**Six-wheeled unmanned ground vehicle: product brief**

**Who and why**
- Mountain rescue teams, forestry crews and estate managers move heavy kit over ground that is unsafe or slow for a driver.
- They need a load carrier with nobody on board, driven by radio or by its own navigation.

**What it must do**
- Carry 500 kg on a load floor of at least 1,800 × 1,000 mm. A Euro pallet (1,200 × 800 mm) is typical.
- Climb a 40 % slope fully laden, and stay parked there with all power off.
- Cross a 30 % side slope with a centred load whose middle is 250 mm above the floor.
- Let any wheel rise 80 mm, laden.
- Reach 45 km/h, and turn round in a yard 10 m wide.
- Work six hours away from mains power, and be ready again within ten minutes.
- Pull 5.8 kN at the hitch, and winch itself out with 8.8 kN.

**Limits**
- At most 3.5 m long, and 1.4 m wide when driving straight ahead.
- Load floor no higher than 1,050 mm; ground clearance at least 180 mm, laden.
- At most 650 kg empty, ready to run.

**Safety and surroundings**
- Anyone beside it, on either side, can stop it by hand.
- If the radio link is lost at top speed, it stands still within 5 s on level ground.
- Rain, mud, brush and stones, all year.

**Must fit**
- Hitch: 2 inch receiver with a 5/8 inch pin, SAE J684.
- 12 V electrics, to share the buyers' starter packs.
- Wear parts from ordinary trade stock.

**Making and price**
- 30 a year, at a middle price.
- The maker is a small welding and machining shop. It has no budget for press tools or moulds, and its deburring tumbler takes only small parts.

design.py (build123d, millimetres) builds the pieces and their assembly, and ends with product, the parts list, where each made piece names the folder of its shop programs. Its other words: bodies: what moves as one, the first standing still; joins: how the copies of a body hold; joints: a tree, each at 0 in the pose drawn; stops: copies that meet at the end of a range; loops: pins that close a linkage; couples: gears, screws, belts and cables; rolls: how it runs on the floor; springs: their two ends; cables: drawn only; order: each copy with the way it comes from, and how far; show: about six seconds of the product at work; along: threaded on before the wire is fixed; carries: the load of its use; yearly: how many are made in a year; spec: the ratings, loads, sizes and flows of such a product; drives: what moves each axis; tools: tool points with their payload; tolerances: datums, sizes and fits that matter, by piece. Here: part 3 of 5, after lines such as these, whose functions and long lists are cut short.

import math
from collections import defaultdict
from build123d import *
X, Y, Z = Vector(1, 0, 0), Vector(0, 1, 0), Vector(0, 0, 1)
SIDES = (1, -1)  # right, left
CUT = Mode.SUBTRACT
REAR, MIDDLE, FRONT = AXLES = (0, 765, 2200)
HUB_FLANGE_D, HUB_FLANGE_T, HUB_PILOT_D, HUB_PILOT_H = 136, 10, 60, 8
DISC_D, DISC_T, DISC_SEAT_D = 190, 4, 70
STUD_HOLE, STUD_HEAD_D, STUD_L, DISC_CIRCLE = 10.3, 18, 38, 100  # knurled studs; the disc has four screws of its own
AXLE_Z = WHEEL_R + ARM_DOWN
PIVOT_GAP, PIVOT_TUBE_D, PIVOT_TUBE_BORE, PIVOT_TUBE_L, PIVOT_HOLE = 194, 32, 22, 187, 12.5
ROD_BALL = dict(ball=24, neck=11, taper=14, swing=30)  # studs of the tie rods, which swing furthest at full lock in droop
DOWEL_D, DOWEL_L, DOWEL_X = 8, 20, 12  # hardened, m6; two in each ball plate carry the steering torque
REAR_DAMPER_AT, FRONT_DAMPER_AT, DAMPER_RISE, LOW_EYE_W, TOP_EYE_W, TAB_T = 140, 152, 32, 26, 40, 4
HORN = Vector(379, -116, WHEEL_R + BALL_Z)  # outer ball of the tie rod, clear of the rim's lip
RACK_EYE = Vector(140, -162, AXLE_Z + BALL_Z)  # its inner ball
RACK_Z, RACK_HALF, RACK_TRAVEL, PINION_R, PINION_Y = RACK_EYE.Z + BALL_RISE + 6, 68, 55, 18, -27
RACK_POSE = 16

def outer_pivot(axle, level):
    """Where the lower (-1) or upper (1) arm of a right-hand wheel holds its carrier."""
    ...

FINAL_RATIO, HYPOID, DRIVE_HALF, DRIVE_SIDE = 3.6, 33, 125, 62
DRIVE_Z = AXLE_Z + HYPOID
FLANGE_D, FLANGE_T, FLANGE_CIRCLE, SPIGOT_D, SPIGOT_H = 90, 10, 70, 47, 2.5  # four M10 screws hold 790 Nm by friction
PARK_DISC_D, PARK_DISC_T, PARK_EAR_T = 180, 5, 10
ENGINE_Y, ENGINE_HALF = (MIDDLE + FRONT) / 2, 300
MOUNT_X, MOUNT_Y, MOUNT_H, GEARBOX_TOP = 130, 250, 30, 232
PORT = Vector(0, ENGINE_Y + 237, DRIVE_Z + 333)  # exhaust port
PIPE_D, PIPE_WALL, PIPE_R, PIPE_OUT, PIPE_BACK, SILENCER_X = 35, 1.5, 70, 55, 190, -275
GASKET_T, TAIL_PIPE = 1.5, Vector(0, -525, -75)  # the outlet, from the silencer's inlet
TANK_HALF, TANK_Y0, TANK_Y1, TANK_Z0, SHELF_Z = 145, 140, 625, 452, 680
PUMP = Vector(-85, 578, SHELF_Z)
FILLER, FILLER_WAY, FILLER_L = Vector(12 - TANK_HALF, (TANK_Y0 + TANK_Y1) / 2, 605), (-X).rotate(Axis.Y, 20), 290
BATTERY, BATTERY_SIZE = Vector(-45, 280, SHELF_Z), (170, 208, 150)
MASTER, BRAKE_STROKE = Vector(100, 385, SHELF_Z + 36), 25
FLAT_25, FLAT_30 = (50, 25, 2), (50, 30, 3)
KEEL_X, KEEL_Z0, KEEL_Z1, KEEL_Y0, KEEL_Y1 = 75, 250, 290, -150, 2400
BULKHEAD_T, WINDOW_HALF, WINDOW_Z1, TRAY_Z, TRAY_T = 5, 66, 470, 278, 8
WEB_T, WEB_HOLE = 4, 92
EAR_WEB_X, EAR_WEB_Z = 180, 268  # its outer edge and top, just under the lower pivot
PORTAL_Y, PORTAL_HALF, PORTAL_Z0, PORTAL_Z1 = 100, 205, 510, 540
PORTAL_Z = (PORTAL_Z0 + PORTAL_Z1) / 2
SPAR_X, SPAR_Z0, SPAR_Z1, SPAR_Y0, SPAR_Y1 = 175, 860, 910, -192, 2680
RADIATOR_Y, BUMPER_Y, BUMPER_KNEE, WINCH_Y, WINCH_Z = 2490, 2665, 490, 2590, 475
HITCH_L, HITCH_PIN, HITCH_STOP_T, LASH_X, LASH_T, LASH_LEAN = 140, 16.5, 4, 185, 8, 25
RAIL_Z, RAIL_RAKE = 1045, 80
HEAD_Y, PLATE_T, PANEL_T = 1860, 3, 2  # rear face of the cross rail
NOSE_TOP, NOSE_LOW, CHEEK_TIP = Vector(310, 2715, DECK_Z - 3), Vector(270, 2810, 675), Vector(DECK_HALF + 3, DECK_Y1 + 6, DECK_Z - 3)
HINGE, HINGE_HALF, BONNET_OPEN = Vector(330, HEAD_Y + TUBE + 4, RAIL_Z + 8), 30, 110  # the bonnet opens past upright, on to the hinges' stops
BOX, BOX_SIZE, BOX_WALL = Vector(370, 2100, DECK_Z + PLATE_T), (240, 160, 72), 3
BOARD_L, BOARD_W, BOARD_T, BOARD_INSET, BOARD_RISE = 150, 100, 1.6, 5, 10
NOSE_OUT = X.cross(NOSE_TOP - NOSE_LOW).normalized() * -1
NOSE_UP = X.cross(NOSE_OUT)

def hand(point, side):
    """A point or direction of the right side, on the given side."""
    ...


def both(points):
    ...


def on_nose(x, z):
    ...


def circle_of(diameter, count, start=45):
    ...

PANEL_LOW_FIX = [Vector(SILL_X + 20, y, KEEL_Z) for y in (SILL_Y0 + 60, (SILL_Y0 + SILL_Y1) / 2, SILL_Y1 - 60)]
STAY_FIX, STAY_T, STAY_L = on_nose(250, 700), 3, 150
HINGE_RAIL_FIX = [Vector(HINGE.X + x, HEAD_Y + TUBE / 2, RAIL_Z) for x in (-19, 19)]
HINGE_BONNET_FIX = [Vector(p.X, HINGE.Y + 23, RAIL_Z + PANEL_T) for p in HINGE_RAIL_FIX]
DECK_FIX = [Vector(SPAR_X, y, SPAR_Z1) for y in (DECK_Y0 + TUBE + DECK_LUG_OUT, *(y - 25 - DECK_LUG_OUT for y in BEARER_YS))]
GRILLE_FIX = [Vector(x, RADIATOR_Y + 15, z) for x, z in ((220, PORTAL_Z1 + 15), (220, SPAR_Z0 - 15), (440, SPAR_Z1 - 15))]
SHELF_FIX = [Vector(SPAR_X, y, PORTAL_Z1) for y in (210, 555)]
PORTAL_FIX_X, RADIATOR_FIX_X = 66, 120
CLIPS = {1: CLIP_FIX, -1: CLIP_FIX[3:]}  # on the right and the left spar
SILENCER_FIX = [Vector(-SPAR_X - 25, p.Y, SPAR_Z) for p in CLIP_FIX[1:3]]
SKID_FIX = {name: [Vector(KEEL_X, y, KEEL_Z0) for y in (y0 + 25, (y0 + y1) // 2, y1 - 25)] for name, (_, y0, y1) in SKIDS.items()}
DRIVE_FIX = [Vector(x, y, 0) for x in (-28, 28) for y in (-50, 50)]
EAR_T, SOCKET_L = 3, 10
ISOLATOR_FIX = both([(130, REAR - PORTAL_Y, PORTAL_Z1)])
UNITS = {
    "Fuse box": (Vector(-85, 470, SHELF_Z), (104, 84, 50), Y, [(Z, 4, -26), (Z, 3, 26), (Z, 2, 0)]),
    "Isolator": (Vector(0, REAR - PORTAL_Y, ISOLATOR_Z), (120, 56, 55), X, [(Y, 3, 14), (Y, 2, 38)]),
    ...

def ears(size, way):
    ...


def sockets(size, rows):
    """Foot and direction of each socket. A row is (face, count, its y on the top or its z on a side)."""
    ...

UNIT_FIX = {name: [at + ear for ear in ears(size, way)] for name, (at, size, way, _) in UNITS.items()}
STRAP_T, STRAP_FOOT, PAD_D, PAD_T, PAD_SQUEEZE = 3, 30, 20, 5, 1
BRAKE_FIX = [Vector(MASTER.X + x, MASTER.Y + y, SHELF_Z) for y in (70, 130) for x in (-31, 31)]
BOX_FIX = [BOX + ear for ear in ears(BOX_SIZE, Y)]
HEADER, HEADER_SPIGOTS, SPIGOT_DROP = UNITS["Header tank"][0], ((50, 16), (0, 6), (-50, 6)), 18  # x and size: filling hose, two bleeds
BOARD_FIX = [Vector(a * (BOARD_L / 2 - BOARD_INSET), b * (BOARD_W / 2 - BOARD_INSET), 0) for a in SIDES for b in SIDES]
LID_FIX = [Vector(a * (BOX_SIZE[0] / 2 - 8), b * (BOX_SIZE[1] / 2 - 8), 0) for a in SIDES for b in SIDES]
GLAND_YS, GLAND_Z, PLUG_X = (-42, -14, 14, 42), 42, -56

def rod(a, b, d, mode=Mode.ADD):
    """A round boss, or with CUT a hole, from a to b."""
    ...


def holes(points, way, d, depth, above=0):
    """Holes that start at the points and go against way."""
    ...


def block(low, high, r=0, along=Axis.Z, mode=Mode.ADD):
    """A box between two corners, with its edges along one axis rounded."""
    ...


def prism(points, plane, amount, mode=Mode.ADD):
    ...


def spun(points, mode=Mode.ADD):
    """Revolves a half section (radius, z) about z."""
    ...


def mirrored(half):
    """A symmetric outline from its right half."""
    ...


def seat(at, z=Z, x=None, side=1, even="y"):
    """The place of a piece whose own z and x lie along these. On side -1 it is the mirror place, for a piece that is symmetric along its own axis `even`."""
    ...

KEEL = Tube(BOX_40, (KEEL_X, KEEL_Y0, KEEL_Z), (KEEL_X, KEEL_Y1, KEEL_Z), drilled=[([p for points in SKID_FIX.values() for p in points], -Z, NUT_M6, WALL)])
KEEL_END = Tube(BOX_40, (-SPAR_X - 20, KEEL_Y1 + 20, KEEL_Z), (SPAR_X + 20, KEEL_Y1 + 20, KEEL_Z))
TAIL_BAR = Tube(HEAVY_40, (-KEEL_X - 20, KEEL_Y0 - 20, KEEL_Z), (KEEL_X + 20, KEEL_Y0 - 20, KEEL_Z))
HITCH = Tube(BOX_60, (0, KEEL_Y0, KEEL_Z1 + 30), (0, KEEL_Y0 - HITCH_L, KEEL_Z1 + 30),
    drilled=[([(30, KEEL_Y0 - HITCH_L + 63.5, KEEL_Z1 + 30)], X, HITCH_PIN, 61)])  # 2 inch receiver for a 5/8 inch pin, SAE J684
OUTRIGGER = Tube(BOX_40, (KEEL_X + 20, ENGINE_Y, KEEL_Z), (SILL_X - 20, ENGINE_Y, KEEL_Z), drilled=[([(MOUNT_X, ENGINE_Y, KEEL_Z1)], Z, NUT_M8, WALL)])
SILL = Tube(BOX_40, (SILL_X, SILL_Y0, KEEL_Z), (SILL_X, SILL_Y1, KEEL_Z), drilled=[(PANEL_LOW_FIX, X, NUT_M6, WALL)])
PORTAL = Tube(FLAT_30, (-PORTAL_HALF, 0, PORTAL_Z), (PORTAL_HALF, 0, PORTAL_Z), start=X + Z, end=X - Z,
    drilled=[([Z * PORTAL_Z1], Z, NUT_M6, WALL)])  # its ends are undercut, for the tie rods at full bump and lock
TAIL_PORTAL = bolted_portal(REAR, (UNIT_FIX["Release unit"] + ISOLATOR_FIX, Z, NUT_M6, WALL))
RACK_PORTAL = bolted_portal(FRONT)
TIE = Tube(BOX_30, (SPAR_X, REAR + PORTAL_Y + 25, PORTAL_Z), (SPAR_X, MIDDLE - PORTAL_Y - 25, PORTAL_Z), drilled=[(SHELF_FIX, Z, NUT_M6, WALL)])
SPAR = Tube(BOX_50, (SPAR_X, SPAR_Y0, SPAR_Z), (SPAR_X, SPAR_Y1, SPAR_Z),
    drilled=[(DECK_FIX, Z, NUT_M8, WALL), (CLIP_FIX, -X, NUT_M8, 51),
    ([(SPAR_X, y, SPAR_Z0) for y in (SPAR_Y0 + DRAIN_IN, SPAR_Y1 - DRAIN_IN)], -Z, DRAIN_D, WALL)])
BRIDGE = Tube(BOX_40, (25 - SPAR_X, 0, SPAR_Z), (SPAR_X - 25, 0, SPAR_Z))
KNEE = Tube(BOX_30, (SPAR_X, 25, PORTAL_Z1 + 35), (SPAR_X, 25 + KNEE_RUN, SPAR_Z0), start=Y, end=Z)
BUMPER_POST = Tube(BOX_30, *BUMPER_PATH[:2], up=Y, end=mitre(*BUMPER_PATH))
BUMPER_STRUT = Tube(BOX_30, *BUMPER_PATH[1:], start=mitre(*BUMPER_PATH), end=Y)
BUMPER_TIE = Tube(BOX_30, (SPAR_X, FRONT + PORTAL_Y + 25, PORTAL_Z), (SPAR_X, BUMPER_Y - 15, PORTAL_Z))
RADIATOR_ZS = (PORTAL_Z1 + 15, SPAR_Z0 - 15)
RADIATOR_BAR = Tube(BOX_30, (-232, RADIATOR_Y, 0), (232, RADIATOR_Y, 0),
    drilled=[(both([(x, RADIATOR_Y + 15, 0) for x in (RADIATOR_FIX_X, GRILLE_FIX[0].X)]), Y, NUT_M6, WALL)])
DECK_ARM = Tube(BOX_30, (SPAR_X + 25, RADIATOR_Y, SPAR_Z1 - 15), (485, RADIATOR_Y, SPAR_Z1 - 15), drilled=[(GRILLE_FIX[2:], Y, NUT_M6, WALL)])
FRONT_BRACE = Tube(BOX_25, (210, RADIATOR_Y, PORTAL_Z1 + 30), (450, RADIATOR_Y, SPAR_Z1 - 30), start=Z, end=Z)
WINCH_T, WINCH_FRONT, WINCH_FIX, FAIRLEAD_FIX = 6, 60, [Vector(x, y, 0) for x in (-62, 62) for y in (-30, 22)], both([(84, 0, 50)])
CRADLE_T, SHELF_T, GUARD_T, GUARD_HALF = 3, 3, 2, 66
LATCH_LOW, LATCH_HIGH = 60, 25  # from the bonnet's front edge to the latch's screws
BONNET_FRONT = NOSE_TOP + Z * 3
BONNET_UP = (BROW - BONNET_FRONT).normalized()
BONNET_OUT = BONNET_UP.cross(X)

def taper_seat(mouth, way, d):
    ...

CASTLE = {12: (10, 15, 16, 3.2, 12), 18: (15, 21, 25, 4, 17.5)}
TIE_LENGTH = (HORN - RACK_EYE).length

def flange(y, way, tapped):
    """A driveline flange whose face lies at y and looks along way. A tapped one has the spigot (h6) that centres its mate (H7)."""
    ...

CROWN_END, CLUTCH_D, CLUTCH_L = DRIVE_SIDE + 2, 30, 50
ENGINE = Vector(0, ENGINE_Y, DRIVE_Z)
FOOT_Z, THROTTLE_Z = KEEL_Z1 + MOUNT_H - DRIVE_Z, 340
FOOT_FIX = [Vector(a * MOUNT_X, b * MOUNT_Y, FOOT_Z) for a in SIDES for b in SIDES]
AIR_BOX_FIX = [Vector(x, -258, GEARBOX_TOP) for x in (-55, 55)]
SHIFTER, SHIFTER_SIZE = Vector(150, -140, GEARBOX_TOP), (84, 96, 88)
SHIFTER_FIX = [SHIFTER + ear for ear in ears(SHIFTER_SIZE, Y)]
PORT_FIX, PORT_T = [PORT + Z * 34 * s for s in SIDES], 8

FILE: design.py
def make_engine():
    """Liquid-cooled single with starter, alternator, throttle body, belt variator and range gearbox."""
    half, port = ENGINE_HALF - FLANGE_T - 15, PORT - ENGINE
    with BuildPart() as part:
        prism([(-half, FOOT_Z + 2, 25), (half, FOOT_Z + 2, 25), (half, 110, 40), (215, 200, 20), (-30, 200), (-60, GEARBOX_TOP), (-half, GEARBOX_TOP, 6)],
            Plane.YZ.offset(-95), 190)
        for s in SIDES:
            block((-MOUNT_X - 25, s * MOUNT_Y - 22, FOOT_Z), (MOUNT_X + 25, s * MOUNT_Y + 22, FOOT_Z + 10), 15)
        block((-62, 75, 195), (62, 215, 290), 30)  # cylinder
        block((-75, 55, 285), (75, port.Y - GASKET_T, 385), 22)  # head
        block((-62, 70, 385), (62, 220, 418), 16, Axis.Y)  # rocker cover
        rod((0, -20, THROTTLE_Z), (0, 60, THROTTLE_Z), 52)  # throttle body
        rod((-85, 22, 226), (75, 22, 226), 62)  # starter
        rod((95, 120, 80), (165, 120, 80), 170)  # alternator
        rod((165, 120, 80), (176, 120, 80), 90)
        rod((95, -10, 20), (160, -10, 20), 76)  # water pump
        rod((95, -120, 60), (170, -120, 60), 68)  # oil filter
        block((60, SHIFTER.Y - 72, GEARBOX_TOP - 32), (195, SHIFTER.Y + 72, GEARBOX_TOP), 12)
        with BuildSketch(Plane.YZ.offset(-95)):  # variator cover
            with Locations((115, 90)):
                Circle(95)
            with Locations((-100, 105)):
                Circle(115)
            Polygon((115, -5), (120, 185), (-90, 219), (-100, -10), align=None)
        extrude(amount=-105)
        for y, z, d in ((115, 90, 130), (-100, 105, 170)):
            add(Solid.make_cone(d / 2, d / 2 - 18, 22, Plane((-200, y, z), z_dir=-X)))
        rod(-Y * half, Y * half, 30.1, CUT)
        holes(FOOT_FIX, -Z, 9, 10)
        holes(AIR_BOX_FIX + SHIFTER_FIX, Z, 6, 18)
        holes([SHIFTER], Z, 20.1, 20)
        holes([SHIFTER - Z * 20], Z, 28.2, 8.1)
        holes([p - ENGINE for p in PORT_FIX], Y, 8, 20)
        holes([port], Y, PIPE_D - 2 * PIPE_WALL, 40)
    return part.part


def make_gearbox_output():
    with BuildPart() as part:
        rod(-Y * ENGINE_HALF, Y * ENGINE_HALF, 30)
        for way in SIDES:
            rod(Y * way * (ENGINE_HALF - FLANGE_T - 14.9), Y * way * ENGINE_HALF, 44)
            flange(way * ENGINE_HALF, way, True)
    return part.part


def make_engine_mount():
    with BuildPart() as part:
        spun([(0, -14), (4, -14), (4, 0), (20, 0), (20, 3), (17, MOUNT_H / 2, 30), (20, MOUNT_H - 3), (20, MOUNT_H), (4, MOUNT_H), (4, MOUNT_H + 22), (0, MOUNT_H + 22)])
    return part.part


def make_air_box():
    with BuildPart() as part:
        block((-90, -243, GEARBOX_TOP), (90, -62, 420), 25)
        fillet(part.edges().group_by(Axis.Z)[-1], 14)
        rod((0, -65, THROTTLE_Z), (0, -20, THROTTLE_Z), 60)
        rod((0, -290, 380), (0, -240, 380), 56)  # intake
        block((-70, -270, GEARBOX_TOP), (70, -230, GEARBOX_TOP + EAR_T), 6)
        block((-87, -240, GEARBOX_TOP + 3), (87, -65, 405), 22, mode=CUT)
        rod((0, -290, 380), (0, -200, 380), 50, CUT)
        rod((0, -100, THROTTLE_Z), (0, -20, THROTTLE_Z), 46, CUT)
        holes(AIR_BOX_FIX, -Z, 6.6, EAR_T)
    return part.part


def boxed(size, way, rows, fins=0):
    """A boxed unit with two ears and its sockets; fins stand on its top."""
    (wide, deep, high), spots = size, ears(size, way)
    with BuildPart() as part:
        block((-wide / 2, -deep / 2, 0), (wide / 2, deep / 2, high), 7)
        chamfer(part.edges().group_by(Axis.Z)[-1], 2)
        reach = spots[0] + Vector(9, 9, 0)
        block(-reach, reach + Z * EAR_T, 6)
        holes(spots, -Z, 6.6, EAR_T)
        for foot, out in sockets(size, rows):
            rod(foot, foot + out * SOCKET_L, 17)
        for k in range(fins):
            x = (k - (fins - 1) / 2) * 14
            block((x - 4, 6 - deep / 2, high - 10), (x + 4, deep / 2 - 6, high), mode=CUT)
    return part.part


def make_shift_actuator():
    with BuildPart() as part:
        add(boxed(SHIFTER_SIZE, Y, [(Z, 1, 0)]))
        holes([Vector()], -Z, 16.1, 10)
        rod(Z * 10, Z * 30, 61, CUT)
    return part.part


def make_shift_shaft():
    """The actuator's worm wheel, and the stub that reaches the range selector."""
    with BuildPart() as part:
        spun([(0, 0), (8, 0), (8, 10.1), (30, 10.1), (30, 29.9), (0, 29.9)])
        block((-5, -5, -16), (5, 5, 0))
    return part.part


def make_range_selector():
    """The gearbox's selector shaft, with a square socket."""
    with BuildPart() as part:
        spun([(0, -28), (14, -28), (14, -20.1), (10, -20.1), (10, 0), (0, 0)])
        block((-5.02, -5.02, -17), (5.02, 5.02, 0), mode=CUT)
    return part.part


def make_fuse_box(): return boxed(*UNITS["Fuse box"][1:])
def make_stop_contactor(): return boxed(*UNITS["Stop contactor"][1:])
def make_navigation_computer(): return boxed(*UNITS["Navigation computer"][1:], fins=12)
def make_radio(): return boxed(*UNITS["Radio"][1:], fins=8)
def make_steering_driver(): return boxed(*UNITS["Steering driver"][1:], fins=7)
def make_engine_controller(): return boxed(*UNITS["Engine controller"][1:])
def make_stop_receiver(): return boxed(*UNITS["Stop receiver"][1:])
def make_release_unit(): return boxed(*UNITS["Release unit"][1:])


def make_header_tank():
    """The cooling circuit's highest point, with its pressure cap; three spigots pass down through the bay's floor."""
    wide, deep, high = UNITS["Header tank"][1]
    with BuildPart() as part:
        add(boxed(*UNITS["Header tank"][1:]))
        rod(Z * high, Z * (high + 10), 40)
        rod(Z * (high + 10), Z * (high + 24), 54)
        for x, d in HEADER_SPIGOTS:
            rod(X * x, X * x - Z * SPIGOT_DROP, d)
        block((3 - wide / 2, 3 - deep / 2, 3), (wide / 2 - 3, deep / 2 - 3, high - 3), 4, mode=CUT)
        holes([Z * (high + 10)], Z, 32, 14)
        for x, d in HEADER_SPIGOTS:
            holes([(x, 0, 4)], Z, d - 3, SPIGOT_DROP + 4)
    return part.part


def make_isolator():
    """Two capped studs on its rear face take a starter pack's clamps."""
    _, deep, high = UNITS["Isolator"][1]
    with BuildPart() as part:
        add(boxed(*UNITS["Isolator"][1:]))
        rod(Z * high, Z * (high + 10), 34)
        block((-22, -5, high + 10), (22, 5, high + 26), 4)
        for s in SIDES:
            rod((s * 42, -deep / 2, 28), (s * 42, -deep / 2 - 20, 28), 16)
    return part.part


PIPE_TURN = PORT.Y + PIPE_OUT
SILENCER = Vector(SILENCER_X, PIPE_TURN - PIPE_BACK, PORT.Z)


def make_exhaust_pipe():
    """From the port, at the origin, forward, to the left and back."""
    with BuildPart() as part:
        with BuildLine() as path:
            FilletPolyline((0, 0), (0, PIPE_OUT + PIPE_R), (SILENCER_X, PIPE_OUT + PIPE_R), (SILENCER_X, PIPE_OUT - PIPE_BACK), radius=PIPE_R)
        with BuildSketch(Plane.XZ):
            Circle(PIPE_D / 2)
            Circle(PIPE_D / 2 - PIPE_WALL, mode=CUT)
        sweep(path=path.line)
    return part.part


def port_flange(t, bore):
    with BuildPart() as part:
        prism([(-27, 0, 20), (-13, -47, 10), (13, -47, 10), (27, 0, 20), (13, 47, 10), (-13, 47, 10)], Plane.XY, t)
        holes([Vector()], -Z, bore, t)
        holes([(0, p.Z - PORT.Z, 0) for p in PORT_FIX], -Z, 9, t)
    return part.part


def make_exhaust_flange(): return port_flange(PORT_T, PIPE_D + 0.3)
def make_exhaust_gasket(): return port_flange(GASKET_T, PIPE_D - 2 * PIPE_WALL)


def make_silencer():
    """Its inlet's floor at the origin; it runs to the rear, and blows down, clear of tyre and damper."""
    hangers = [p - X * MOUNT_H - SILENCER for p in SILENCER_FIX]
    with BuildLine(Plane.YZ) as way:
        FilletPolyline((25, 0), (TAIL_PIPE.Y, 0), (TAIL_PIPE.Y, TAIL_PIPE.Z), radius=45)
    with BuildPart() as part:
        rod(-Y * 20, -Y * 450, 120)
        fillet(part.edges().filter_by(GeomType.CIRCLE), 15)
        with BuildSketch(Plane.XZ.offset(-25)):
            Circle(PIPE_D / 2 + 2)
        sweep(path=way.line)
        for x, y, z in hangers:
            prism([(20, 40), (x, z - 30), (x, z + 15), (x - 4, z + 15), (x - 4, z - 28), (16, 42)], Plane.XZ.offset(-y - 18), 36)
        rod(-Y * 23, -Y * 447, 104, CUT)
        with BuildSketch(Plane.XZ.offset(-25)):
            Circle(PIPE_D / 2 - PIPE_WALL)
        sweep(path=way.line, mode=CUT)
        rod(Y * 25, Vector(), PIPE_D + 0.2, CUT)
        holes(hangers, X, 9, 4)
    return part.part


RADIATOR = Vector(0, RADIATOR_Y + 15, sum(RADIATOR_ZS) / 2)
RADIATOR_FIX = [Vector(s * RADIATOR_FIX_X, RADIATOR.Y, z) for s in SIDES for z in RADIATOR_ZS]


def make_radiator():
    """With its side tanks, fan shroud and fan motor; the air goes toward -y."""
    high = (RADIATOR_ZS[1] - RADIATOR_ZS[0]) / 2
    with BuildPart() as part:
        block((-170, 0, 12 - high), (170, 34, high - 12))
        for k in range(-10, 11):
            block((-168, 30, 12 * k - 3), (168, 34, 12 * k + 3), mode=CUT)
        for s in SIDES:
            block((s * 187 - 18, 0, 8 - high), (s * 187 + 18, 40, high - 8), 8)
        block((-RADIATOR_FIX_X - 15, 0, -high - 10), (RADIATOR_FIX_X + 15, EAR_T, high + 10), 6, Axis.Y)
        rod(Vector(), -Y * 52, 250)
        rod(Vector(), -Y * 48, 244, CUT)
        for d in range(244, 90, -22):  # guard rings
            rod(-Y * 48, -Y * 52, d, CUT)
            rod(-Y * 48, -Y * 52, d - 16)
        block((-124, -52, -6), (124, -46, 6))
        block((-6, -52, -124), (6, -46, 124))
        rod(-Y * 36, -Y * 72, 80)
        holes([-Y * 36], Y, 8.1, 20)
        holes([p - RADIATOR for p in RADIATOR_FIX], -Y, 6.6, EAR_T)
    return part.part


def make_fan():
    with BuildPart() as part:
        rod(Z * 8, Z * 35.9, 84)
        rod(Z * 35, Z * 54, 8)
        for k in range(7):
            add(Rot(0, 0, 360 * k / 7) * Pos(78, 0, 21) * Rot(25, 0, 0) * Solid.make_box(80, 50, 2, Plane((-40, -25, -1))))
    return part.part


TANK_TOP, PUMP_NECK, PUMP_HEAD = SHELF_Z - SHELF_T - 16, 4, 16
VENT_X, VENT_D, VENT_DROP = -16, 16, 38  # the float valve under the pump's flange ends the filling, and leaves the petrol room to expand


def make_fuel_tank():
    """Rotationally moulded, with a neck for the pump and a sunken one for the filler; two ribs bear on the shelf, and two lie between the cradles."""
    with BuildPart() as part:
        block((-TANK_HALF, TANK_Y0, TANK_Z0), (TANK_HALF, TANK_Y1, TANK_TOP))
        fillet(part.edges(), 20)
        for y in (TANK_Y0 + 85, TANK_Y0 + 165):
            block((-120, y, TANK_TOP - 2), (120, y + 25, SHELF_Z - SHELF_T), 8)
        for s in SIDES:
            block((s * 100 - 20, SHELF_FIX[0].Y + 21, TANK_Z0 - 8), (s * 100 + 20, SHELF_FIX[1].Y - 21, TANK_Z0 + 2), 8)
        rod(PUMP - Z * 22, PUMP + Z * PUMP_NECK, 60)
        room = Solid.make_box(2 * TANK_HALF - 8, TANK_Y1 - TANK_Y0 - 8, TANK_TOP - TANK_Z0 - 8, Plane((4 - TANK_HALF, TANK_Y0 + 4, TANK_Z0 + 4)))
        add(room.fillet(16, room.edges()), mode=CUT)
        rod(FILLER - FILLER_WAY * 22, FILLER + FILLER_WAY * 28, 70)
        block((-TANK_HALF - 50, TANK_Y0, TANK_Z0), (-TANK_HALF, TANK_Y1, TANK_TOP), mode=CUT)
        holes([FILLER], FILLER_WAY, 62, 0, above=30)
        holes([FILLER], FILLER_WAY, 50, 25)
        holes([PUMP + Z * 30], Z, 50, 60)
    return part.part


def make_filler_neck():
    """Screwed into the tank's neck, at z = 0, with its cap on."""
    with BuildPart() as part:
        spun([(21, -18), (25, -18), (25, 0), (30, 0), (30, 8), (25, 12), (25, FILLER_L - 24), (34, FILLER_L - 24), (34, FILLER_L, 3), (0, FILLER_L),
            (0, FILLER_L - 6), (21, FILLER_L - 6)])
    return part.part


def make_fuel_pump():
    """Screwed into the tank's neck, at z = 0; its strainer reaches the floor, and its vent valve hangs in the air over the petrol."""
    floor = TANK_Z0 + 8 - PUMP.Z - PUMP_NECK
    with BuildPart() as part:
        spun([(0, floor), (23, floor), (23, floor + 10), (19, floor + 14), (19, floor + 110), (6, floor + 116), (6, -18), (25, -18), (25, 0), (30, 0),
            (30, PUMP_HEAD, 2), (0, PUMP_HEAD)])
        rod(Z * PUMP_HEAD, Z * (PUMP_HEAD + SOCKET_L), 17)  # plug
        rod(X * VENT_X, X * VENT_X - Z * VENT_DROP, VENT_D)
    return part.part


TERMINALS = [Vector(x, -70, BATTERY_SIZE[2]) for x in (55, -55)]  # plus, minus
TERMINAL_H, FUSE_L, FUSE_PITCH = 20, 45, 20


def make_battery():
    wide, deep, high = BATTERY_SIZE
    with BuildPart() as part:
        block((-wide / 2, -deep / 2, 0), (wide / 2, deep / 2, high), 8)
        chamfer(part.edges().group_by(Axis.Z)[-1], 4)
        for p in TERMINALS:
            rod(p, p + Z * TERMINAL_H, 18)
        holes([TERMINALS[0] + Z * TERMINAL_H], Z, 6, 16)
    return part.part


def make_main_fuse():
    """Three fuses side by side; its ear lies on the battery's plus terminal, at z = 0."""
    with BuildPart() as part:
        block((-10, -14, 0), (10, 10, 4), 4)
        block((-12 - 2 * FUSE_PITCH, -FUSE_L, -8), (12, -12, 18), 3)
        holes([Vector()], -Z, 6.6, 4)
    return part.part


BRAKE_WALL, MASTER_FLANGE = 20, 10  # where the master cylinder is bolted to its actuator, ahead of MASTER
MASTER_FIX = both([(28.5, BRAKE_WALL, 0)])  # the usual two-bolt flange, 57 apart


def make_master_cylinder():
    """Tandem cylinder of 19 mm with its reservoir and cap, along y."""
    with BuildPart() as part:
        rod(-Y * 130, Y * BRAKE_WALL, 36)
        block((-22, -115, 14), (22, -48, 66), 10)
        rod((0, -82, 66), (0, -82, 76), 34)
        block((-38, BRAKE_WALL - MASTER_FLANGE, -20), (38, BRAKE_WALL, 20), 12, Axis.Y)
        holes([Y * BRAKE_WALL], Y, 19.1, 135)
        holes(MASTER_FIX, Y, 9, MASTER_FLANGE)
    return part.part


def make_master_piston():
    with BuildPart() as part:
        rod(-Y * 75, Y * (BRAKE_WALL + 10), 19)
        holes([Y * (BRAKE_WALL + 10)], Y, 8, 16)
    return part.part


ACTUATOR_Y = BRAKE_WALL + 32

def make_brake_actuator():
    floor = SHELF_Z - MASTER.Z
    with BuildPart() as part:
        block((-21, ACTUATOR_Y, floor), (21, 235, 20), 8, Axis.Y)
        block((-26, 200, floor), (26, 238, 72), 14, Axis.Y)
        rod((0, 100, 46), (0, 200, 46), 48)  # motor
        block((-38, BRAKE_WALL, -20), (38, ACTUATOR_Y, 20), 12, Axis.Y)
        for p in BRAKE_FIX[::2]:
            block((-40, p.Y - MASTER.Y - 12, floor), (40, p.Y - MASTER.Y + 12, floor + EAR_T), 6)
        holes([Y * ACTUATOR_Y], -Y, 16.1, 110)
        holes([Y * BRAKE_WALL], -Y, 22, ACTUATOR_Y - BRAKE_WALL)
        holes(MASTER_FIX, -Y, 8, 20)
        holes([p - MASTER for p in BRAKE_FIX], -Z, 6.6, EAR_T)
    return part.part


def make_actuator_rod():
    with BuildPart() as part:
        rod(Y * (BRAKE_WALL + 10), Y * (ACTUATOR_Y + 108), 16)
        rod(Y * (BRAKE_WALL - 3), Y * (BRAKE_WALL + 10), 8)
    return part.part


# ---------------------------------------------------------------- bought steering gear; origin on the rack's axis
RACK = Vector(0, FRONT + RACK_EYE.Y, RACK_Z)
RACK_WALL, TOWER_Z = -PORTAL_Y - 25 - RACK_EYE.Y, 62
RACK_EAR_T, RACK_WASHER_T = 8, 2.5  # two M12 screws, tightened to 100 Nm, clamp its ears to the crush tubes
TOWER_FIX = [Vector(x, PINION_Y, TOWER_Z) for x in (-42, 42)]
BELLOWS_X, BELLOWS_D = 36, 48  # where each bellows is clamped on the housing


def make_rack_housing():
    fix, foot = PORTAL_Z - RACK_Z, PORTAL_FIX_X + 15
    with BuildPart() as part:
        rod(-X * RACK_HALF, X * RACK_HALF, 40)
        rod((0, PINION_Y, -24), (0, PINION_Y, TOWER_Z), 54)
        block((-54, PINION_Y - 22, TOWER_Z - 14), (54, PINION_Y + 22, TOWER_Z), 14)
        block((2 - BELLOWS_X, 0, -8), (BELLOWS_X - 2, RACK_WALL, 16))
        block((-foot, RACK_WALL - RACK_EAR_T, 0), (foot, RACK_WALL, fix + 13), 6, Axis.Y)
        rod(-X * RACK_HALF, X * RACK_HALF, 22.1, CUT)
        rod((0, PINION_Y, -16), (0, PINION_Y, 16), 2 * PINION_R + 2, CUT)
        rod((0, PINION_Y, -21), (0, PINION_Y, TOWER_Z), 20.1, CUT)
        holes(both([(PORTAL_FIX_X, RACK_WALL, fix)]), Y, 13, RACK_EAR_T)
        holes(TOWER_FIX, Z, 8, 14)
    return part.part


def make_rack():
    stop = RACK_HALF + RACK_TRAVEL
    with BuildPart() as part:
        rod(-X * stop, X * stop, 22)
        block((-RACK_TRAVEL - 20, -12, -12), (RACK_TRAVEL + 20, PINION_Y + PINION_R + 0.1, 12), mode=CUT)  # the toothed side
        for s in SIDES:
            rod(X * s * stop, X * s * (RACK_EYE.X - 14), 28)
            block((s * RACK_EYE.X - 15, -14, -6), (s * RACK_EYE.X + 15, 14, 6), 6)
            taper_seat((s * RACK_EYE.X, 0, -6), -Z, ROD_BALL["taper"])
    return part.part


def make_steering_pinion():
    with BuildPart() as part:
        spun([(0, -20), (10, -20), (10, -15.9), (PINION_R, -15.9), (PINION_R, 15.9), (10, 15.9), (10, TOWER_Z - 1), (0, TOWER_Z - 1)])
        prism(mirrored([(6, -6), (6, 6)]), Plane.XY.offset(TOWER_Z - 1), -22, CUT)
    return part.part


def make_steering_motor():
    """Worm gearmotor with an absolute sensor on its output; z = 0 on the rack's tower."""
    with BuildPart() as part:
        block((-54, -22, 0), (54, 22, 8), 14)
        rod(Z * 8, Z * 26, 54)
        rod(Z * 26, Z * 70, 66)
        rod(Z * 70, Z * 82, 40)  # angle sensor
        rod((-45, -45, 52), (30, -45, 52), 44)  # worm
        rod((-157, -45, 56), (-45, -45, 56), 74)  # motor
        holes([Vector()], -Z, 20.1, 30)
        rod(Z * 30, Z * 62, 56, CUT)
        holes([(p.X, 0, 0) for p in TOWER_FIX], -Z, 9, 8)
    return part.part


def make_steering_output():
    with BuildPart() as part:
        spun([(0, 0), (10, 0), (10, 30.1), (27, 30.1), (27, 61.9), (0, 61.9)])
        prism(mirrored([(5.98, -5.98), (5.98, 5.98)]), Plane.XY, -20)
    return part.part


# ---------------------------------------------------------------- bought fittings
DRUM, ROPE_CORE, ROPE_D, ROPE_HALF = Vector(0, -4, 52), 36, 64, 46


def make_winch():
    with BuildPart() as part:
        block((-78, -42, 0), (78, 34, 12), 6)
        for s in SIDES:
            block((s * 62 - 12, -42, 0), (s * 62 + 12, 34, 92), 14, Axis.X)
        rod(DRUM - X * 146, DRUM - X * 74, 74)  # motor
        rod(DRUM + X * 74, DRUM + X * 130, 78)  # gearing
        rod(DRUM - X * 70, DRUM + X * 70, 30.1, CUT)
        holes(WINCH_FIX, -Z, 8, 18)
    return part.part


def make_winch_drum():
    half = [(15, 69.9), (15, 49.8), (37, 49.8), (37, ROPE_HALF), (ROPE_CORE / 2, ROPE_HALF)]
    with BuildPart() as part:
        spun([(0, 69.9), *half, *((r, -z) for r, z in reversed(half)), (0, -69.9)])
    return part.part


def make_fairlead():
    """Four rollers in a frame; y = 0 on the tray's front."""
    with BuildPart() as part:
        block((-98, 0, 10), (98, 4, 90), 6, Axis.Y)
        for z in (10, 86):
            block((-70, 0, z), (70, 42, z + 4), 3)
        for s in SIDES:
            rod((s * 52, 27, 12), (s * 52, 27, 88), 24)
            rod((-66, 10, 50 + s * 22), (66, 10, 50 + s * 22), 18)
        block((-50, 0, 38), (50, 4, 62), 8, Axis.Y, CUT)
        holes(FAIRLEAD_FIX, -Y, 9, 4)
    return part.part


HOOK, HOOK_SHANK = Vector(0, WINCH_Y + WINCH_FRONT + 19, WINCH_Z + 50), 14


def make_winch_hook():
    """A closed towing eye; the rope draws its stopper, at z = 0, against the fairlead's rollers, and its flat shank in between them."""
    with BuildPart() as part:
        rod(Vector(), Z * 12, 48)
        block((-18, -12.95, -HOOK_SHANK), (18, 12.95, 0), 3)
        with Locations(Pos(Z * 24) * Rot(90, 0, 0)):
            Torus(15, 5)
    return part.part


LATCH_FIX, KEEPER_FIX = on_nose(0, NOSE_TOP.Z - LATCH_LOW), Vector(0, BONNET_FRONT.Y, BONNET_FRONT.Z) + BONNET_UP * LATCH_HIGH
BAIL_PIN, BAIL_BAR, BAIL_D = LATCH_FIX + NOSE_UP * 36 + NOSE_OUT * 12, KEEPER_FIX - BONNET_UP * 14 + BONNET_OUT * 8, 3
BAIL_WAY = (BAIL_BAR - BAIL_PIN).normalized()
BAIL_OUT = BAIL_WAY.cross(X)
BAIL_OPEN = 202  # it hangs down on its base


def side_prism(points, half):
    """A prism along x through points in the plane x = 0."""
    prism([(p.Y, p.Z) for p in points], Plane.YZ.offset(-half), 2 * half)


def make_latch():
    """Base and lever of an over-centre latch; x = 0 is its middle."""
    with BuildPart() as part:
        side_prism([LATCH_FIX + NOSE_UP * u + NOSE_OUT * v for u, v in ((-8, 0), (50, 0), (44, 17), (32, 17), (16, 10), (8, 2), (-8, 2))], 9)
        holes([LATCH_FIX], -NOSE_OUT, 4.5, 2)
        rod(BAIL_PIN - X * 9, BAIL_PIN + X * 9, BAIL_D + 0.1, CUT)
    return part.part


def make_latch_bail():
    with BuildPart() as part:
        for at in (BAIL_PIN, BAIL_BAR):
            rod(at - X * 12.6, at + X * 12.6, BAIL_D)
        for s in SIDES:
            rod(BAIL_PIN + X * 10.7 * s, BAIL_BAR + X * 10.7 * s, BAIL_D - 0.2)
    return part.part


def make_latch_keeper():
    lip = BAIL_BAR - BAIL_WAY * BAIL_D / 2
    foot = [KEEPER_FIX + BONNET_UP * u + BONNET_OUT * v for u, v in ((-12, 2), (8, 2), (8, 0), (-22, 0))]
    with BuildPart() as part:
        side_prism([lip + BAIL_OUT * 4 - BAIL_WAY * 4, lip + BAIL_OUT * 4, lip - BAIL_OUT * 4, *foot], 8)
        holes([KEEPER_FIX], -BONNET_OUT, 4.5, 2)
    return part.part


LEAF_T, KNUCKLE_D, HINGE_PIN = 3, 10, 5
LEAF_Z = RAIL_Z + PANEL_T - HINGE.Z  # the moving leaf's underside, from the pin


def make_hinge_base():
    """About its pin, with the horn that stops the other leaf."""
    low, horn = RAIL_Z - HINGE.Z, [Vector(0, y, LEAF_Z + LEAF_T).rotate(Axis.X, BONNET_OPEN) for y in (8, 16)]
    with BuildPart() as part:
        block((-HINGE_HALF, HEAD_Y - HINGE.Y + 1, low), (HINGE_HALF, -6, low + LEAF_T), 3)
        side_prism([Vector(), *horn, Vector(0, -14, low), Vector(0, -6, low)], 10)
        rod(-X * 10, X * 10, KNUCKLE_D)
        rod(-X * HINGE_HALF, X * HINGE_HALF, HINGE_PIN)
        holes([p - HINGE for p in HINGE_RAIL_FIX], -Z, 6.6, LEAF_T)
    return part.part


def make_hinge_leaf():
    with BuildPart() as part:
        block((-HINGE_HALF, 5.5, LEAF_Z), (HINGE_HALF, 36, LEAF_Z + LEAF_T))
        for x0, x1 in ((-HINGE_HALF, -10.1), (10.1, HINGE_HALF)):
            rod(X * x0, X * x1, KNUCKLE_D)
            prism([(0, -4), (5.5, LEAF_Z), (7, LEAF_Z + LEAF_T), (3, 0)], Plane.YZ.offset(x0), x1 - x0)
        rod(-X * HINGE_HALF, X * HINGE_HALF, HINGE_PIN + 0.1, CUT)
        holes([p - HINGE for p in HINGE_BONNET_FIX], -Z, 6.6, LEAF_T)
    return part.part


def on_stem(shape, stem, length):
    """A round fitting on a threaded stem, which points to -z."""
    with BuildPart() as part:
        spun([(0, -length), (stem / 2, -length), (stem / 2, 0), *shape])
    return part.part


def make_camera_dome(): return on_stem([(42, 0), (42, 26), (36, 30), (36, 64, 33), (0, 64)], 12, 14)
def make_stub_aerial(): return on_stem([(15, 0), (15, 8), (13, 10), (13, 66, 4), (0, 66)], 16, 16)
def make_whip_aerial(): return on_stem([(8, 0), (7, 10), (3, 14), (2.5, 72), (0, 72)], 8, 12)
def make_stop_button(): return on_stem([(15, 0), (15, 15), (20, 15), (20, 28, 6), (0, 30)], 22, 40)
def make_deck_camera(): return on_stem([(11, 0), (11, 7, 2), (0, 8)], 12, 26)


CLIP_BORE, CLIP_DROP = 34, 34


def make_cable_clip():
    """A rubber-lined P-clip; its ear lies on x = 0 and its loop runs along y."""
    centre = Vector(-CLIP_BORE / 2 - 2, 0, -CLIP_DROP)
    with BuildPart() as part:
        block((-2, -9, -CLIP_DROP), (0, 9, 10))
        rod(centre - Y * 9, centre + Y * 9, CLIP_BORE + 3.8)
        rod(centre - Y * 9, centre + Y * 9, CLIP_BORE, CUT)
        holes([Vector()], X, 8.5, 2)
    return part.part


TEE_HALF, TEE_H, TEE_PORT_X, TEE_PORT_H = 26, 18, 17, 6


def brake_union(tops):
    """A port at each end, and one on top toward each of these sides."""
    with BuildPart() as part:
        block((-TEE_HALF, -9, 0), (TEE_HALF, 9, TEE_H), 3)
        for side in tops:
            rod((side * TEE_PORT_X, 0, TEE_H), (side * TEE_PORT_X, 0, TEE_H + TEE_PORT_H), 14)
        holes([Z * TEE_H], Z, 6.6, TEE_H)
        holes([Z * TEE_H], Z, 13, TEE_H - 4)
    return part.part


def make_brake_tee(): return brake_union([1])
def make_brake_cross(): return brake_union(SIDES)


def make_grommet(d):
    r = d / 2
    with BuildPart() as part:
        spun([(r - 3, -PLATE_T - 2), (r - 0.5, -PLATE_T - 2), (r + 0.8, -PLATE_T - 0.7), (r + 0.8, -PLATE_T), (r, -PLATE_T), (r, 0), (r + 4, 0), (r + 4, 2), (r - 3, 2)])
    return part.part


def make_enclosure():
    """A die-cast IP67 box with two ears, drilled for its glands."""
    (wide, deep, high), t = BOX_SIZE, BOX_WALL
    with BuildPart() as part:
        block((-wide / 2, -deep / 2, 0), (wide / 2, deep / 2, high), 8)
        block((t - wide / 2, t - deep / 2, t), (wide / 2 - t, deep / 2 - t, high), 5, mode=CUT)
        for s in SIDES:
            block((-20, s * (deep / 2 + 9) - 10, 0), (20, s * (deep / 2 + 9) + 10, EAR_T), 1)
        for p in LID_FIX:
            rod(p + Z * t, p + Z * high, 13)
        for p in BOARD_FIX:
            rod(p + Z * t, p + Z * (t + BOARD_RISE), 7)
        holes([p + Z * high for p in LID_FIX], Z, 4, 14)
        holes([p + Z * (t + BOARD_RISE) for p in BOARD_FIX], Z, 3, 9)
        holes([p - BOX for p in BOX_FIX], -Z, 6.6, EAR_T)
        holes([(-wide / 2, y, GLAND_Z) for y in GLAND_YS], -X, 16.2, t)
    return part.part


def make_enclosure_lid():
    wide, deep, _ = BOX_SIZE
    with BuildPart() as part:
        block((-wide / 2, -deep / 2, 0), (wide / 2, deep / 2, 4), 8)
        chamfer(part.edges().group_by(Axis.Z)[-1], 1.5)
        holes(LID_FIX, -Z, 4.5, 4)
    return part.part


def make_control_board():
    with BuildPart() as part:
        block((-BOARD_L / 2, -BOARD_W / 2, 0), (BOARD_L / 2, BOARD_W / 2, BOARD_T))
        holes(BOARD_FIX, -Z, 3.2, BOARD_T)
    return part.part


def make_gland():
    with BuildPart() as part:
        spun([(5, -8), (8, -8), (8, 0), (8, 7), (10.6, 7), (10.6, 20), (7.6, 25), (5, 25)])
        with BuildSketch():
            RegularPolygon(9.5, 6, major_radius=False)
            Circle(5, mode=CUT)
        extrude(amount=3.5)
    return part.part


# ---------------------------------------------------------------- standard fasteners
HEXAGONS = {4: 7, 6: 10, 8: 13, 10: 16, 12: 18, 16: 24, 18: 27, 22: 30}  # across flats


def hexagon(flats, z0, z1):
    r = flats / math.sqrt(3)
    prism([tuple(p)[:2] for p in circle_of(2 * r, 6, 0)], Plane.XY.offset(z0), z1 - z0)


def make_hex_bolt(d, length):
    with BuildPart() as part:
        hexagon(HEXAGONS[d], 0, {8: 5.3, 10: 6.4, 12: 7.5}[d])
        rod(Vector(), -Z * length, d)
    return part.part


def make_socket_screw(d, length, button=False):
    head, high, key = ({4: (7.6, 2.2, 2.5), 6: (10.5, 3.3, 4), 8: (14, 4.4, 5)} if button else {3: (5.5, 3, 2.5), 4: (7, 4, 3), 8: (13, 8, 6), 10: (16, 10, 8),
        12: (18, 12, 10)})[d]
    crown = [(head / 2, 0.2 * high), (0.36 * head, 0.75 * high), (0.23 * head, high)] if button else [(head / 2, high)]
    with BuildPart() as part:
        spun([(0, -length), (d / 2, -length), (d / 2, 0), (head / 2, 0), *crown, (0, high)])
        prism([tuple(p)[:2] for p in circle_of(key * 2 / math.sqrt(3), 6, 0)], Plane.XY.offset(high), -0.55 * high, CUT)
    return part.part


def make_nut(d, high, collar=0, flats=None, flange=0):
    """A hexagon nut; collar: the height over its nylon insert."""
    with BuildPart() as part:
        hexagon(flats or HEXAGONS[d], 0, high)
        if flange:
            spun([(0, 0), (flange / 2, 0), (flange / 2, 1.5), (0, 5)])
        if collar:
            rod(Z * high, Z * collar, 0.92 * HEXAGONS[d])
        holes([Vector()], -Z, d, max(high, collar))
    return part.part


def make_castle_nut(d):
    """One pair of its six slots lies along x."""
    hexagon_h, high, crown, pin, _ = CASTLE[d]
    with BuildPart() as part:
        hexagon(HEXAGONS[d], 0, hexagon_h)
        rod(Z * hexagon_h, Z * high, crown)
        with Locations(*(Pos(Z * high) * Rot(0, 0, angle) for angle in (0, 60, 120))):
            Box(2 * crown, pin + 0.3, 2 * (high - hexagon_h), mode=CUT)
        holes([Vector()], -Z, d, high)
    return part.part


def make_split_pin(d):
    """For the castle nut of this thread, in that nut's frame, with its legs spread."""
    _, _, crown, hole, z = CASTLE[d]
    wire, reach = hole / 2 - 0.15, crown / 2 + hole / 4
    with BuildPart() as part:
        rod((-reach, 0, z), (reach, 0, z), 2 * wire)
        rod((-reach - hole * 0.7, 0, z - wire / 2), (-reach - hole * 0.7, 0, z + wire / 2), 1.8 * hole)
        block((reach - hole / 8, -1.5 * hole, z - wire), (reach + hole / 4, 1.5 * hole, z + wire))
        holes([(-reach - hole * 0.7, 0, z + wire)], Z, 0.8 * hole, 2 * wire)
    return part.part


def make_wheel_stud():
    r = STUD_HOLE / 2 + 0.045  # over its knurl
    with BuildPart() as part:
        spun([(0, -STUD_L), (5, -STUD_L), (5, 1 - HUB_FLANGE_T), (r, 2 - HUB_FLANGE_T), (r, 0), (STUD_HEAD_D / 2, 0), (STUD_HEAD_D / 2, DISC_T), (0, DISC_T)])
    return part.part


def make_dowel():
    r = DOWEL_D / 2
    with BuildPart() as part:
        spun([(0, 0), (r - 0.8, 0), (r, 0.8), (r, DOWEL_L - 0.8), (r - 0.8, DOWEL_L), (0, DOWEL_L)])
    return part.part


def make_battery_pad():
    with BuildPart() as part:
        spun([(0, 0), (PAD_D / 2, 0), (PAD_D / 2 - 1.6, -PAD_T), (0, -PAD_T)])
    return part.part


def make_plain_ring(outside, bore, z0, z1):
    with BuildPart() as part:
        spun([(bore / 2, z0), (outside / 2, z0), (outside / 2, z1), (bore / 2, z1)])
    return part.part


# ---------------------------------------------------------------- the vehicle, in the order in which it is built
PLACES, BODIES = defaultdict(list), defaultdict(list, frame=[])
JOINS, ORDER, JOINTS, LOOPS, COUPLES, STOPS, SPRINGS, WHEELS = ([] for _ in range(8))


def steer(side):
    low, high = (hand(outer_pivot(FRONT, level), side) for level in (-1, 1))
    horn, eye = (hand(p + Y * FRONT, side) for p in (HORN, RACK_EYE))
    turn, angle = lambda degrees: Pos(low) * Location((0, 0, 0), high - low, degrees) * Pos(-low), 0
    for _ in range(20):  # until the tie rod has its length
        angle += side * (TIE_LENGTH - ((turn(angle) * Pos(horn)).position - eye - X * RACK_POSE).length) / 2
    return turn(angle)


POSE = defaultdict(Location, {f"front {which} {body}": steer(side) for which, side in zip(("right", "left"), SIDES) for body in ("carrier", "wheel")},
    rack=Pos(X * RACK_POSE))


def posed(body, point):
    return (POSE[body] * Pos(point)).position


def aimed(body, way):
    return posed(body, way) - posed(body, Vector())


def copy(piece, place, body="frame", **joins):
    """Names one more copy of a piece; joins: the copies that it is welded to, pressed into, and so on."""
    PLACES[piece].append(POSE[body] * place)
    name = f"{piece}-{len(PLACES[piece])}"
    BODIES[body].append(name)
    for kind, others in joins.items():
        JOINS.extend([name, other, kind] for other in ([others] if isinstance(others, str) else others))
    return name


def step(steps, names, *moves):
    """Puts copies in; moves lead from their place outward."""
    way = {"path": list(moves)} if len(moves) > 1 else {"from": moves[0].normalized(), "travel": round(moves[0].length)} if moves else {}
    steps.append({"put": names, **way})


def put(steps, piece, place, *moves, body="frame", **joins):
    name = copy(piece, place, body, **joins)
    step(steps, [name], *(aimed(body, move) for move in moves))
    return name


def put_group(steps, name, own_steps, *moves):
    steps.append({"group": name, "steps": own_steps})
    step(steps, ["@" + name], *moves)


def fasten(steps, piece, points, outward, travel=26, body="frame", then=(), **joins):
    """Screws or nuts whose bearing faces lie at the points; then: further moves outward."""
    names = [copy(piece, seat(p, outward), body, **joins) for p in points]
    step(steps, names, aimed(body, outward * travel), *then)
    return names


def rivet_nuts(steps, host, points, outward, size="M6"):
    fasten(steps, "Rivet nut " + size, points, outward, 20, crimp=host)


def lifted(points, by):
    return [Vector(p) + by for p in points]


def joint(name, kind, on, at, axis, moves=None, **more):
    JOINTS.append({"name": name, "type": kind, "on": on, "moves": moves or name, "at": at, "axis": axis, **more})


def about(y):
    """Turns a place half round, about the upright through the centre line at y."""
    return Pos(0, 2 * y, 0) * Rot(0, 0, 180)


def lower_frame(steps):
    """MIG-welded in a jig, with spacers between the bulkheads; seams and open edges are dressed to R0.5 with a flap disc, and it is powder coated.
    Then its rivet nuts are set and its tube ends plugged."""
    keels = [put(steps, "Keel", KEEL.place(1))]
    trays = [copy("Drive tray", Pos(0, axle, TRAY_Z), weld=keels) for axle in AXLES]
    step(steps, trays, -X * 60)
    keels.append(put(steps, "Keel", KEEL.place(-1), -X * 60, weld=trays))
    keel_end = put(steps, "Keel end", KEEL_END.place(), Y * 50, weld=keels)
    put(steps, "Front eye", Pos(KEEL_X, KEEL_Y1 + 68, KEEL_Z1), Z * 50, weld=[keels[0], keel_end])
    tail_bar = put(steps, "Tail bar", TAIL_BAR.place(), -Y * 50, weld=keels)
    receiver = put(steps, "Hitch receiver", HITCH.place(), Z * 50, weld=tail_bar)
    put(steps, "Hitch stop", seat(HITCH.plane.origin, Y, X), Y * 20, weld=receiver)
    sills, outriggers = [], []
    for keel, side in zip(keels, SIDES):
        pair = [put(steps, "Outrigger", OUTRIGGER.place(side, shift=Y * MOUNT_Y * end), X * side * 50, weld=keel) for end in SIDES]
        sills.append(put(steps, "Sill", SILL.place(side, "z"), X * side * 50, weld=pair))
        outriggers += pair
    portals, uprights = {}, {}
    for axle in AXLES:
        box = []
        for end in (-1, 1):
            face = axle + end * (PIVOT_GAP + BULKHEAD_T) / 2 + BULKHEAD_T / 2
            plate = put(steps, "Front bulkhead" if axle == FRONT else "Tandem bulkhead", seat(Y * face, -Y, X), Z * 60, weld=keels)
            if end < 0 and axle != MIDDLE:
                piece, tube = ("Tail portal", TAIL_PORTAL) if axle == REAR else ("Rack portal", RACK_PORTAL)
                portals[axle, end] = put(steps, piece, tube.place(), Z * 50, weld=plate)
                fasten(steps, "Crush tube", lifted(portal_fix(axle), Y * 25), -Y, 60, weld=portals[axle, end])
            else:
                portals[axle, end] = put(steps, "Portal tube", PORTAL.place(shift=Y * (axle + end * PORTAL_Y)), Z * 50, weld=plate)
            box += [plate, portals[axle, end]]
            for side in SIDES:
                at = Vector(side * SPAR_X, axle + end * PORTAL_Y, (PORTAL_Z1 + SPAR_Z0) / 2)
                uprights[axle, end, side] = put(steps, "Upright", seat(at, Z, -X * end), Z * 50, weld=portals[axle, end])
        for keel, side in zip(keels, SIDES):
            put(steps, "Axle web", seat((side * (WINDOW_HALF + WEB_T / 2), axle, 0), X, Y), X * side * 200, weld=[keel, *box])
            if axle != FRONT:
                put(steps, "Ear web", seat((0, axle, EAR_WEB_Z), Z, X, side), X * side * 120, weld=[keel, *box[::2]])
    ties, spars, bumper_ties = [], [], []
    for side in SIDES:
        out = X * side * 60
        put(steps, "Lashing eye", Pos(side * LASH_X, REAR - PORTAL_Y - 25, PORTAL_Z0), -Y * 50, weld=[portals[REAR, -1], uprights[REAR, -1, side]])
        ties.append(put(steps, "Tandem tie", TIE.place(side), out, weld=[portals[REAR, 1], portals[MIDDLE, -1]]))
        spar = put(steps, "Spar", SPAR.place(side), Z * 60, weld=[name for key, name in uprights.items() if key[2] == side])
        put(steps, "Knee brace", KNEE.place(side, shift=Y * (MIDDLE + PORTAL_Y)), out, weld=[spar, uprights[MIDDLE, 1, side]])
        put(steps, "Knee brace", about((FRONT - PORTAL_Y) / 2) * KNEE.place(-side), out, weld=[spar, uprights[FRONT, -1, side]])
        post = put(steps, "Bumper post", BUMPER_POST.place(side), out, weld=spar)
        put(steps, "Bumper strut", BUMPER_STRUT.place(side), out, weld=[post, keel_end])
        put(steps, "Nose stay", seat(STAY_FIX - NOSE_OUT * PANEL_T, NOSE_UP, X, side, "z"), out, weld=post)
        bumper_ties.append(put(steps, "Bumper tie", BUMPER_TIE.place(side), out, weld=[post, portals[FRONT, 1]]))
        spars.append(spar)
    for axle in AXLES:
        bridge = put(steps, "Bridge", BRIDGE.place(shift=Y * axle), Z * 60, weld=spars)
        for face in (-20, 20 + TAB_T):
            put(steps, "Front yoke" if axle == FRONT else "Tandem yoke", seat(Y * (axle + face), -Y, X), -Z * 60, X * 600, weld=[bridge, *spars * (axle != FRONT)])
    bars = [put(steps, "Radiator bar", RADIATOR_BAR.place(shift=Z * z), X * 520, weld=on) for z, on in zip(RADIATOR_ZS, (bumper_ties, spars))]
    arms = []
    for spar, side in zip(spars, SIDES):
        arms.append(put(steps, "Deck arm", DECK_ARM.place(side, "z"), X * side * 50, weld=spar))
        put(steps, "Front brace", FRONT_BRACE.place(side), Y * 50, weld=[arms[-1], bars[0]])
    put(steps, "Winch tray", Pos(0, WINCH_Y, WINCH_Z), Y * 200, weld=bumper_ties)
    for k, side in enumerate(SIDES):
        sided = lambda points: [hand(p, side) for p in points]
        rivet_nuts(steps, keels[k], sided(p for points in SKID_FIX.values() for p in points), -Z)
        rivet_nuts(steps, sills[k], sided(PANEL_LOW_FIX), X * side)
        rivet_nuts(steps, spars[k], sided(DECK_FIX), Z, "M8")
        rivet_nuts(steps, arms[k], sided(GRILLE_FIX[2:]), Y)
        rivet_nuts(steps, bars[k], [p for p in RADIATOR_FIX + both(GRILLE_FIX) if p.Z == RADIATOR_ZS[k]], Y)
        for j, end in enumerate(SIDES):
            rivet_nuts(steps, outriggers[2 * k + j], sided([(MOUNT_X, ENGINE_Y + end * MOUNT_Y, KEEL_Z1)]), Z, "M8")
        rivet_nuts(steps, ties[k], sided(SHELF_FIX), Z)
        rivet_nuts(steps, spars[k], sided(CLIPS[side]), -X * side, "M8")
    rivet_nuts(steps, spars[1], SILENCER_FIX, -X, "M8")
    for axle in AXLES:
        rivet_nuts(steps, portals[axle, 1], [tee_at(axle)], Z)
    rivet_nuts(steps, portals[REAR, -1], UNIT_FIX["Release unit"] + ISOLATOR_FIX, Z)
    for hosts, tube in ((spars, SPAR), (sills, SILL), ([keel_end], KEEL_END), ([tail_bar], TAIL_BAR)):
        for host, side in zip(hosts, SIDES):
            for at, way in ((tube.plane.origin, -tube.way), (tube.plane.origin + tube.way * tube.length, tube.way)):
                put(steps, "Tail bar plug" if tube is TAIL_BAR else f"Tube plug {tube.section[0]}", seat(hand(at, side), way, Z), way * 20, press=host)


def portal_fix(axle):
    return both([(PORTAL_FIX_X, axle - PORTAL_Y - 25, PORTAL_Z)])


def tee_at(axle):
    return Vector(0, axle + PORTAL_Y, PORTAL_Z1)


def flange_fix(y):
    return [Vector(p.X, y, DRIVE_Z + p.Y) for p in circle_of(FLANGE_CIRCLE, 4)]


def propeller(steps, piece, y0, y1, drive, away, *moves):
    """The final drive at one end is still loose, and is drawn away to let the shaft over the spigots."""
    put(steps, piece, Pos(0, (y0 + y1) / 2, DRIVE_Z), away * 3, *moves, body="driveline")
    steps[-1]["aside"] = {name: away * 6 for name in drive}
    for y, way in ((y0, Y), (y1, -Y)):
        for side in SIDES:
            fasten(steps, "Screw M10x20", [p + way * FLANGE_T for p in flange_fix(y) if p.X * side > 0], way, 22, "driveline", [X * side * 45, way * 60, X * side * 700])


AXLE_NAMES = dict(zip(AXLES, ("rear", "middle", "front")))
CORNERS = [(f"{AXLE_NAMES[axle]} {'right' if side > 0 else 'left'}", axle, side) for axle in AXLES for side in SIDES]


def final_drive(steps, axle, slide):
    """The tandem's drives are spools, as on all-terrain vehicles. Each front wheel has a roller clutch: it rolls free, ahead of the
    driveline, in a turn, and takes up drive as soon as the tandem slips."""
    body, kind, middle = AXLE_NAMES[axle] + " axle", "Front " if axle == FRONT else "Tandem ", Vector(0, axle, AXLE_Z)
    case = copy(kind + "drive case", Pos(middle))
    pinion = copy(kind + "pinion shaft", Pos(0, axle, DRIVE_Z), "driveline")
    crown = copy(kind + "crown wheel", seat(middle, X, Y), body)
    parts = [case, pinion, crown]
    joint(body, "hinge", "frame", middle, -X)
    COUPLES.append({"follows": body, "drive": "driveline", "ratio": 1 / FINAL_RATIO, "between": [crown, pinion], "unit": True})
    for name, _, side in CORNERS[-2:] if axle == FRONT else ():
        parts.append(copy("Clutch hub", seat(middle, X * side, Y), name + " clutch"))
        joint(name + " clutch", "hinge", body, middle + X * side * (CROWN_END - CLUTCH_L / 2), -X, holds_by=[parts[-1], crown])
    step(steps, parts, slide)
    return parts


def driveline(steps):
    """One shaft line runs from the parking brake at the tail to the front axle."""
    joint("driveline", "hinge", "frame", ENGINE, Y)
    drives = {axle: final_drive(steps, axle, slide) for axle, slide in ((MIDDLE, Y * 500), (REAR, Y * 300), (FRONT, -Y * 500))}
    power_unit(steps)
    propeller(steps, "Engine shaft", MIDDLE + DRIVE_HALF, ENGINE_Y - ENGINE_HALF, drives[MIDDLE], -Y, X * 300)
    propeller(steps, "Tandem shaft", REAR + DRIVE_HALF, MIDDLE - DRIVE_HALF, drives[REAR], -Y, X * 300)
    propeller(steps, "Engine shaft", ENGINE_Y + ENGINE_HALF, FRONT - DRIVE_HALF, drives[FRONT], Y, -X * 280)
    for axle in AXLES:
        fasten(steps, "Bolt M10x25", lifted(DRIVE_FIX, Vector(0, axle, TRAY_Z - TRAY_T)), -Z)
    own = []
    put(own, "Parking disc", seat((0, REAR - DRIVE_HALF, DRIVE_Z), Y, X), body="driveline")
    put(own, "Parking caliper", Pos(0, REAR - DRIVE_HALF, DRIVE_Z), Z * 50)
    put_group(steps, "parking brake", own, -Y * 15, Z * 700)
    fasten(steps, "Screw M10x16", flange_fix(REAR - DRIVE_HALF - PARK_DISC_T), -Y, body="driveline")
    half = (FLAT_30[0] + PARK_EAR_T) / 2
    for p in portal_fix(REAR):
        bolted(steps, "Bolt M12x80", "Lock nut M12", p + Y * (half - PARK_EAR_T), half, -Y, "frame")


def bushed(steps, host, at, half, sleeve, body, sleeve_body):
    """Two flanged bushes pressed into a bore along y, and the steel sleeve that they turn on."""
    for end in SIDES:
        put(steps, "Bush", seat(at + Y * end * half, Y * end), Y * end * 30, body=body, press=host)
    put(steps, sleeve, seat(at, Y), Y * (2 * half + 15), body=sleeve_body)
